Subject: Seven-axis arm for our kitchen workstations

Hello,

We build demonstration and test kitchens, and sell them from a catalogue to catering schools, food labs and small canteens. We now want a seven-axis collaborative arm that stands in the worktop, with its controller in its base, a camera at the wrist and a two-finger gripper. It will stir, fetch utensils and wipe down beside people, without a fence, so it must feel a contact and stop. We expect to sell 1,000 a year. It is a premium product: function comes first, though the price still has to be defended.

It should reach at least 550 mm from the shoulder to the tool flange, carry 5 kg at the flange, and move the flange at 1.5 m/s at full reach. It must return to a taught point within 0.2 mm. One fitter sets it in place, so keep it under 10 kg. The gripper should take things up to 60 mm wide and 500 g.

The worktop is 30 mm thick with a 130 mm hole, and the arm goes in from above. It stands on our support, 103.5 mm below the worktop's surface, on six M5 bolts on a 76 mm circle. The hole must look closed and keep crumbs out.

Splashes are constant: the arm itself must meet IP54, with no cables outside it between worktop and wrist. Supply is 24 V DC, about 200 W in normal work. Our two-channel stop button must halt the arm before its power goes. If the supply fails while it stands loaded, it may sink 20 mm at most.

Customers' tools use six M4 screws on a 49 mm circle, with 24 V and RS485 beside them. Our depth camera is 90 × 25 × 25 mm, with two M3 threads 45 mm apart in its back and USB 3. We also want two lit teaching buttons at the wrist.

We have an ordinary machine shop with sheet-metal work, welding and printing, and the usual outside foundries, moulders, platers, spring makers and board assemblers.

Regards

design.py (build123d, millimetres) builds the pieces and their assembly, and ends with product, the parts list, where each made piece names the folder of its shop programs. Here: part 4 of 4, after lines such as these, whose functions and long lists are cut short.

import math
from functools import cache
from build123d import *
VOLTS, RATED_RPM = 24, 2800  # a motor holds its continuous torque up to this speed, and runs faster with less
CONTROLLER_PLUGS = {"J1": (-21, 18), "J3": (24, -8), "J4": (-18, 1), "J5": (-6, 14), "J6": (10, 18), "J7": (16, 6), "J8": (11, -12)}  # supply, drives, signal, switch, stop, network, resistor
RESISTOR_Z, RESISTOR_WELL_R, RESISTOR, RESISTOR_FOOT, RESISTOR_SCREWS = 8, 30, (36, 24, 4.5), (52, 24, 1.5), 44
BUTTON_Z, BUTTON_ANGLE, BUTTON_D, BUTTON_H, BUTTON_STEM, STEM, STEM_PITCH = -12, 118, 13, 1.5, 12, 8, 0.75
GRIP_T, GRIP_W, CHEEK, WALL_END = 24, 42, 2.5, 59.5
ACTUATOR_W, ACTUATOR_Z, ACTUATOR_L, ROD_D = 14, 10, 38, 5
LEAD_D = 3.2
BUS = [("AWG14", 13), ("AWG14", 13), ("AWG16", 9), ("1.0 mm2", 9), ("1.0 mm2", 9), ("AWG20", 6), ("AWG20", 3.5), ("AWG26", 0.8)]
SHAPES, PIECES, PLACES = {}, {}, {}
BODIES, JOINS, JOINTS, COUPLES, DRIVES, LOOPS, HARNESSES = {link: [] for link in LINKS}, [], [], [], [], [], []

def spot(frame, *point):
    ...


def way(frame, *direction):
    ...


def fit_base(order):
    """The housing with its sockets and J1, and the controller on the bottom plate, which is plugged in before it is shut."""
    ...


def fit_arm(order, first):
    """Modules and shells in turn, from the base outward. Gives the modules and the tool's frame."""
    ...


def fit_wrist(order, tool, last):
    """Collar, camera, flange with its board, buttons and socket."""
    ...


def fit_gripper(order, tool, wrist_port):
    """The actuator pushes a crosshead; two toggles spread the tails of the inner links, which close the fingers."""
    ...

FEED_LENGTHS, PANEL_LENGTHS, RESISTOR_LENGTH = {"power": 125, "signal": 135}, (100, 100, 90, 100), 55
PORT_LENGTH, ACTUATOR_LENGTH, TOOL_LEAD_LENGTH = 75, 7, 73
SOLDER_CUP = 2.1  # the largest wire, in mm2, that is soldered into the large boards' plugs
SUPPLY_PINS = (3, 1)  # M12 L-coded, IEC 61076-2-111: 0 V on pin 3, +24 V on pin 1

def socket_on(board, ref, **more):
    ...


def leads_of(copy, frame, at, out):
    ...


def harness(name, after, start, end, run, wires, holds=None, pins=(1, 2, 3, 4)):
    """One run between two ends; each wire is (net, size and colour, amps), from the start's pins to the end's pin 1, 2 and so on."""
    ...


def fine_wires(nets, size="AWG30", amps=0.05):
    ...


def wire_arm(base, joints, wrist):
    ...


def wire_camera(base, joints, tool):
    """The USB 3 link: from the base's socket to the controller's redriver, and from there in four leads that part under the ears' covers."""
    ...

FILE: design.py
def wire_all(base, joints, tool, wrist, gripper):
    panel = [("Switch", "J5", 14, fine_wires([("VKEY", "red"), ("VLOGIC", "orange")], "AWG22", 0.8)),
             ("Network", "J7", 10, fine_wires([("ETH_TXP", "orange"), ("ETH_TXN", "grey"), ("ETH_RXP", "green"), ("ETH_RXN", "yellow")], "AWG28")),
             ("Supply", "J1", 10, fine_wires([("RETURN", "blue"), ("VIN", "brown")], BUS[0][0], BUS[0][1] + 0.8)),
             ("Stop", "J6", 10, fine_wires([("VLOGIC", "brown"), ("STOP_A", "white"), ("GND", "blue"), ("STOP_B", "black")], "AWG24", 0.7))]
    for (name, ref, depth, wires), copy, place, length in zip(panel, base.sockets, base.places, PANEL_LENGTHS):
        (x, _, z), side = place.position, math.copysign(1, place.position.X)
        loop = [[x + side * 6, 30, z], [side * 32, 16, z + 2], [side * 30, 2, min(z + 10, 52)], [CONTROLLER_PLUGS[ref][0] + side * 2, CONTROLLER_PLUGS[ref][1] - 5, 44]]
        cup, pins = ({"mm2": SOLDER_CUP}, {"pins": SUPPLY_PINS}) if name == "Supply" else ({}, {})
        harness(name, copy, leads_of(copy, place, (0, 0, -depth), (0, 0, -1)), socket_on(base.board, ref, **cup), [length, *loop], wires, **pins)
    x, y = CONTROLLER_PLUGS["J8"]
    harness("Resistor", base.board, leads_of("Braking resistor-1", Pos(0, 0, RESISTOR_Z), (0, 0, RESISTOR[2]), (0, 0, 1)), socket_on(base.board, "J8"),
            [RESISTOR_LENGTH, [0, 0, 30], [x / 2, y / 2, 42]], fine_wires([("DUMP", "white"), ("+24V", "red")], "AWG18", 6))
    wire_arm(base, joints, wrist)
    wire_camera(base, joints, tool)

    tool_nets = [("TOOL_24V", "red"), ("GND", "black"), ("RS485_A", "yellow"), ("RS485_B", "green")]
    ports = [(f"{colour} button", [(f"{colour.upper()}_KEY", "white"), ("GND", "black"), (f"{colour.upper()}_LAMP", colour.lower())], 0.02) for colour in ("Blue", "Green")]
    for (name, nets, amps), ref, depth, place in zip(ports + [("Tool socket", tool_nets, 0.7)], ("J4", "J5", "J6"), (BUTTON_STEM, BUTTON_STEM, 6), wrist.ports):
        slack = [spot(place, x, y, -inward) for x, y, inward in ((2, 0, 22), (2, 4, 36), (2, -6, 38), (0, -6, 26))]
        harness(name, f"{name}-1", leads_of(f"{name}-1", place, (0, 0, -depth), (0, 0, -1)), {"board": wrist.board, "ref": ref, "out": way(tool, 0, 0, 1)}, [PORT_LENGTH, *slack], fine_wires(nets, "AWG28", amps))
    harness("Actuator", "@linkage", leads_of("Tool socket-2", gripper.port, (0, 0, -6), (0, 0, -1)),
            {**leads_of("Gripper actuator-1", gripper.port, (0, 0, (ACTUATOR_W - GRIP_W) / 2), (0, 0, 1)), "by": "solder"}, [ACTUATOR_LENGTH], fine_wires(tool_nets, "AWG28", 0.7))
    ends = {end: {"on": f"Tool socket-{k}", "drawn": f"{name} plug boot-1", "by": "push-pull 4", "at": spot(leg, 0, 0, 0), "out": way(leg, 0, 0, 1)}
            for k, (end, name, leg) in enumerate(zip("ab", ("Wrist", "Gripper"), gripper.legs), 1)}
    HARNESSES.append({"name": "Gripper lead", "ends": ends, "runs": [["a", TOOL_LEAD_LENGTH, *[spot(tool, p) for p in ((-47, 19, 47), (-40, 27, 59), (-28, 37, 59))], "b"]],
                      "cables": [{"kind": "4x0.14 cable", "d": LEAD_D, "from": "a", "to": "b",
                                  "cores": [[net, str(k), str(k), colour, 0.7 if k < 3 else 0.05] for k, (net, colour) in enumerate(tool_nets, 1)]}]})


def move(seconds, angles, grip=0):
    return {"move": {**{f"J{n}": angle for n, angle in enumerate(angles, 1)}, "grip": round(grip, 1)}, "seconds": seconds}


def copies(name):
    return [place * SHAPES[name] for place in PLACES[name]]


if __name__ == "__main__":
    order = []
    base = fit_base(order)
    joints, tool = fit_arm(order, base.first)
    wrist = fit_wrist(order, tool, joints[-1])
    gripper = fit_gripper(order, tool, wrist.ports[2])
    wire_all(base, joints, tool, wrist, gripper)

    assembly = Compound(children=[
        *copies("Base housing"),  # Base housing
        *copies("Power switch"),  # Power switch
        *copies("Network socket"),  # Network socket
        *copies("Supply socket"),  # Supply socket
        *copies("Stop socket"),  # Stop socket
        *copies("Camera socket"),  # Camera socket
        *copies("Counter disc"),  # Counter disc
        *copies("Large motor housing"),  # Large motor housing

        *copies("Large motor shaft"),  # Large motor shaft
        *copies("Large rear housing"),  # Large rear housing
        *copies("Large output shaft"),  # Large output shaft
        *copies("Key 2x6"),  # Key 2x6
        *copies("Key 2x20"),  # Key 2x20
        *copies("Large rotor"),  # Large rotor
        *copies("Large brake hub"),  # Large brake hub
        *copies("Large friction washer"),  # Large friction washer
        *copies("Large star wheel"),  # Large star wheel
        *copies("Large pressure plate"),  # Large pressure plate
        *copies("Large brake spring"),  # Large brake spring
        *copies("Large brake ring"),  # Large brake ring
        *copies("Bearing 6702 inner ring"),  # Bearing 6702 inner ring
        *copies("Bearing 6702 outer ring"),  # Bearing 6702 outer ring
        *copies("Large wave washer"),  # Large wave washer
        *copies("Bearing 6705 inner ring"),  # Bearing 6705 inner ring
        *copies("Bearing 6705 outer ring"),  # Bearing 6705 outer ring
        *copies("Large magnetic shield"),  # Large magnetic shield
        *copies("Large seal O-ring"),  # Large seal O-ring
        *copies("Large shaft seal"),  # Large shaft seal
        *copies("Large snap ring"),  # Large snap ring
        *copies("Bearing 6706 inner ring"),  # Bearing 6706 inner ring
        *copies("Bearing 6706 outer ring"),  # Bearing 6706 outer ring
        *copies("Large stator"),  # Large stator
        *copies("Countersunk screw M2x6"),  # Countersunk screw M2x6
        *copies("Large output O-ring"),  # Large output O-ring
        *copies("Large housing O-ring"),  # Large housing O-ring
        *copies("Large flexspline"),  # Large flexspline
        *copies("Large wave generator"),  # Large wave generator
        *copies("Large rigid ring"),  # Large rigid ring
        *copies("Large bearing ring"),  # Large bearing ring
        *copies("Large crossed rollers"),  # Large crossed rollers
        *copies("Pin 2x4"),  # Pin 2x4
        *copies("Cap screw M3x8"),  # Cap screw M3x8
        *copies("Large cable grip"),  # Large cable grip
        *copies("Large motor magnet"),  # Large motor magnet
        *copies("Large output magnet"),  # Large output magnet
        *copies("Large drive board"),  # Large drive board
        *copies("Cap screw M2x4"),  # Cap screw M2x4
        *copies("Brake solenoid"),  # Brake solenoid
        *copies("Brake plunger"),  # Brake plunger
        *copies("Cover sleeve"),  # Cover sleeve
        *copies("Large rear cover"),  # Large rear cover
        *copies("Cap screw M2x14"),  # Cap screw M2x14
        *copies("Cap screw M2x8"),  # Cap screw M2x8
        *copies("Countersunk screw M3x8"),  # Countersunk screw M3x8
        *copies("Large band"),  # Large band
        *copies("Bottom plate"),  # Bottom plate
        *copies("Base O-ring"),  # Base O-ring
        *copies("Braking resistor"),  # Braking resistor
        *copies("Cap screw M3x6"),  # Cap screw M3x6
        *copies("Standoff M2x5"),  # Standoff M2x5
        *copies("Controller board"),  # Controller board
        *copies("Cap screw M2x5"),  # Cap screw M2x5
        *copies("Cap screw M4x10"),  # Cap screw M4x10
        *copies("Shoulder shell"),  # Shoulder shell
        *copies("Large lip seal"),  # Large lip seal
        *copies("Countersunk screw M3x10"),  # Countersunk screw M3x10
        *copies("Coupler board"),  # Coupler board
        *copies("Large fused drive board"),  # Large fused drive board
        *copies("Countersunk screw M3x6"),  # Countersunk screw M3x6
        *copies("Large seam felt"),  # Large seam felt
        *copies("Pin 2.5x6"),  # Pin 2.5x6
        *copies("Upper arm shell"),  # Upper arm shell
        *copies("Cap screw M3x10"),  # Cap screw M3x10
        *copies("Medium motor housing"),  # Medium motor housing
        *copies("Medium motor shaft"),  # Medium motor shaft
        *copies("Medium rear housing"),  # Medium rear housing
        *copies("Medium output shaft"),  # Medium output shaft
        *copies("Medium rotor"),  # Medium rotor
        *copies("Medium brake hub"),  # Medium brake hub
        *copies("Medium friction washer"),  # Medium friction washer
        *copies("Medium star wheel"),  # Medium star wheel
        *copies("Medium pressure plate"),  # Medium pressure plate
        *copies("Medium brake spring"),  # Medium brake spring
        *copies("Medium brake ring"),  # Medium brake ring
        *copies("Bearing 6701 inner ring"),  # Bearing 6701 inner ring
        *copies("Bearing 6701 outer ring"),  # Bearing 6701 outer ring
        *copies("Medium wave washer"),  # Medium wave washer
        *copies("Bearing 6704 inner ring"),  # Bearing 6704 inner ring
        *copies("Bearing 6704 outer ring"),  # Bearing 6704 outer ring
        *copies("Medium magnetic shield"),  # Medium magnetic shield
        *copies("Medium seal O-ring"),  # Medium seal O-ring
        *copies("Medium shaft seal"),  # Medium shaft seal
        *copies("Medium snap ring"),  # Medium snap ring
        *copies("Medium stator"),  # Medium stator
        *copies("Medium output O-ring"),  # Medium output O-ring
        *copies("Medium housing O-ring"),  # Medium housing O-ring
        *copies("Medium flexspline"),  # Medium flexspline
        *copies("Medium wave generator"),  # Medium wave generator
        *copies("Medium rigid ring"),  # Medium rigid ring
        *copies("Medium bearing ring"),  # Medium bearing ring
        *copies("Medium crossed rollers"),  # Medium crossed rollers
        *copies("Cap screw M2.5x8"),  # Cap screw M2.5x8
        *copies("Cap screw M2.5x6"),  # Cap screw M2.5x6
        *copies("Medium cable grip"),  # Medium cable grip
        *copies("Medium motor magnet"),  # Medium motor magnet
        *copies("Medium output magnet"),  # Medium output magnet
        *copies("Medium drive board"),  # Medium drive board
        *copies("Short cover sleeve"),  # Short cover sleeve
        *copies("Cap screw M2x10"),  # Cap screw M2x10
        *copies("Medium rear cover"),  # Medium rear cover
        *copies("Countersunk screw M2.5x8"),  # Countersunk screw M2.5x8
        *copies("Medium band"),  # Medium band
        *copies("Shoulder cover"),  # Shoulder cover
        *copies("Shoulder cover O-ring"),  # Shoulder cover O-ring
        *copies("Elbow shell"),  # Elbow shell
        *copies("Medium lip seal"),  # Medium lip seal
        *copies("Countersunk screw M2.5x6"),  # Countersunk screw M2.5x6
        *copies("Medium seam felt"),  # Medium seam felt
        *copies("Forearm shell"),  # Forearm shell
        *copies("Small motor housing"),  # Small motor housing
        *copies("Small motor shaft"),  # Small motor shaft
        *copies("Small rear housing"),  # Small rear housing
        *copies("Small output shaft"),  # Small output shaft
        *copies("Key 2x16"),  # Key 2x16
        *copies("Small rotor"),  # Small rotor
        *copies("Small spacer"),  # Small spacer
        *copies("Bearing 6700 inner ring"),  # Bearing 6700 inner ring
        *copies("Bearing 6700 outer ring"),  # Bearing 6700 outer ring
        *copies("Small wave washer"),  # Small wave washer
        *copies("Bearing 6703 inner ring"),  # Bearing 6703 inner ring
        *copies("Bearing 6703 outer ring"),  # Bearing 6703 outer ring
        *copies("Small magnetic shield"),  # Small magnetic shield
        *copies("Small brake magnet"),  # Small brake magnet
        *copies("Small brake disc"),  # Small brake disc
        *copies("Countersunk screw M2x8"),  # Countersunk screw M2x8
        *copies("Small seal O-ring"),  # Small seal O-ring
        *copies("Small shaft seal"),  # Small shaft seal
        *copies("Small snap ring"),  # Small snap ring
        *copies("Small stator"),  # Small stator
        *copies("Small output O-ring"),  # Small output O-ring
        *copies("Small housing O-ring"),  # Small housing O-ring
        *copies("Small flexspline"),  # Small flexspline
        *copies("Small wave generator"),  # Small wave generator
        *copies("Small rigid ring"),  # Small rigid ring
        *copies("Small bearing ring"),  # Small bearing ring
        *copies("Small crossed rollers"),  # Small crossed rollers
        *copies("Small cable grip"),  # Small cable grip
        *copies("Small motor magnet"),  # Small motor magnet
        *copies("Small output magnet"),  # Small output magnet
        *copies("Small drive board"),  # Small drive board
        *copies("Small rear cover"),  # Small rear cover
        *copies("Small band"),  # Small band
        *copies("Elbow cover"),  # Elbow cover
        *copies("Elbow cover O-ring"),  # Elbow cover O-ring
        *copies("Wrist knuckle shell"),  # Wrist knuckle shell
        *copies("Small lip seal"),  # Small lip seal
        *copies("Countersunk screw M2.5x5"),  # Countersunk screw M2.5x5
        *copies("Small seam felt"),  # Small seam felt
        *copies("Wrist tube shell"),  # Wrist tube shell
        *copies("Cap screw M2.5x10"),  # Cap screw M2.5x10
        *copies("Pin 2.5x14"),  # Pin 2.5x14
        *copies("Small end drive board"),  # Small end drive board
        *copies("Wrist cover"),  # Wrist cover
        *copies("Wrist cover O-ring"),  # Wrist cover O-ring
        *copies("Camera collar"),  # Camera collar
        *copies("Camera grommet"),  # Camera grommet
        *copies("Camera bracket"),  # Camera bracket
        *copies("Cap screw M2.5x12"),  # Cap screw M2.5x12
        *copies("Camera case"),  # Camera case
        *copies("Camera"),  # Camera
        *copies("Camera window"),  # Camera window
        *copies("Camera plug"),  # Camera plug
        *copies("Tool flange"),  # Tool flange
        *copies("Blue button"),  # Blue button
        *copies("Blue button cap"),  # Blue button cap
        *copies("Green button"),  # Green button
        *copies("Green button cap"),  # Green button cap
        *copies("Tool socket"),  # Tool socket
        *copies("Standoff M2x12"),  # Standoff M2x12
        *copies("Tool board"),  # Tool board
        *copies("Camera lid"),  # Camera lid
        *copies("Gripper actuator"),  # Gripper actuator
        *copies("Actuator rod"),  # Actuator rod
        *copies("Crosshead"),  # Crosshead
        *copies("Toggle"),  # Toggle
        *copies("Pin 3x18"),  # Pin 3x18
        *copies("Inner link"),  # Inner link
        *copies("Toggle bush"),  # Toggle bush
        *copies("Finger"),  # Finger
        *copies("Outer link"),  # Outer link
        *copies("Finger pad"),  # Finger pad
        *copies("Gripper body"),  # Gripper body
        *copies("Blanking screw"),  # Blanking screw
        *copies("Pin 3x24"),  # Pin 3x24
        *copies("Gripper cover"),  # Gripper cover
        *copies("Gripper adapter"),  # Gripper adapter
        *copies("Cap screw M4x8"),  # Cap screw M4x8
        *copies("Countersunk screw M3x16"),  # Countersunk screw M3x16
        *copies("Wrist plug"),  # Wrist plug
        *copies("Wrist plug boot"),  # Wrist plug boot
        *copies("Gripper plug"),  # Gripper plug
        *copies("Gripper plug boot"),  # Gripper plug boot
    ])

    product = {
        "name": "Seven-axis collaborative kitchen arm",
        "yearly": 1000,
        "pieces": PIECES,
        "bodies": BODIES,
        "joins": JOINS,
        "joints": JOINTS,
        "loops": LOOPS,
        "couples": COUPLES,
        "drives": DRIVES,
        "tools": [{"on": "Tool flange-1", "at": spot(tool, 0, 0, 0), "payload_kg": 5}],
        # VIN, VFUSED: 24 V from pin 1 of the supply socket through a 15 A fuse, 13.8 A at most without end.
        # RETURN: pin 3 of that socket; a transistor joins it to GND only while the supply is the right way round.
        # VKEY, VLOGIC: 24 V, 0.8 A, from VFUSED through a 1 A fuse and the power switch; it feeds the controller's 3.3 V and both stop channels.
        # BRAKE_24V: 0.7 A from VLOGIC to all brake coils, until 0.5 s after channel A of the stop button opens; each coil also has a low-side switch on its drive board.
        # RUN: from VLOGIC until 0.6 s after channel B opens; without it every bridge sleeps. Neither line is joined to the bus, so a falling load can't hold them up.
        # So the motors halt the arm first, and the brakes fall in at rest: a stop of category 1.
        # +24V: the drives' bus, 13 A, behind two transistor switches in series, one for each channel. It runs from board to board through the output shafts.
        # ONWARD: the bus behind a board's slow fuse: 10 A at J2 to J4, 6 A at J5 and J6, 2 A at J7. Over 26.3 V the braking resistor takes up to 256 W.
        # The supply's minus meets the metal at the controller only, so that no current passes the bearings.
        # Each motor hangs on the bridge of its own drive board (13, 8 or 3.2 A), which also carries both encoder chips. CAN FD runs beside the bus.
        # TOOL_24V: from the bus through a 1 A fuse on the tool board, with RS485, to the gripper's actuator.
        # The camera's USB 3 link runs from the socket in the base through the controller's redriver; VBUS is 5 V from the computer that is plugged in there.
        "harnesses": HARNESSES,
        "order": order,
        "stands": False,
        "mounted": ["Bottom plate-1", "Counter disc-1"],  # six M5 bolts from the support; the disc is bedded on the counter in sealant
        "show": [move(0.9, (-4, -1, 0, -9, 0, 10, -3), gripper.travel[0] + 0.1),
                 move(0.9, (0, 0, 0, 0, 0, 0, 0)),
                 move(0.5, (-10, 24, -15, -33, 6, 11, -23)),
                 move(0.5, (6, 12, 18, -16, -5, 3, 25)),
                 move(0.5, (-5, 32, -18, -46, 10, 16, -19)),
                 move(0.5, (10, 17, 15, -23, -5, 5, 25)),
                 move(1.3, (-110, 10, 40, -45, 60, -20, -120)),
                 move(1.3, (0, 0, 0, 0, 0, 0, 0))],
        # 7,800 g of arm, and an estimated 650 g of camera, gripper and counter disc.
        "spec": {"grams": 8450, "volts": VOLTS, "watts": 200, "mates": [["Tool flange-1", "PCD 49"]],
                 "ip": 54},  # of the arm; the gripper and the camera's case are open
    }
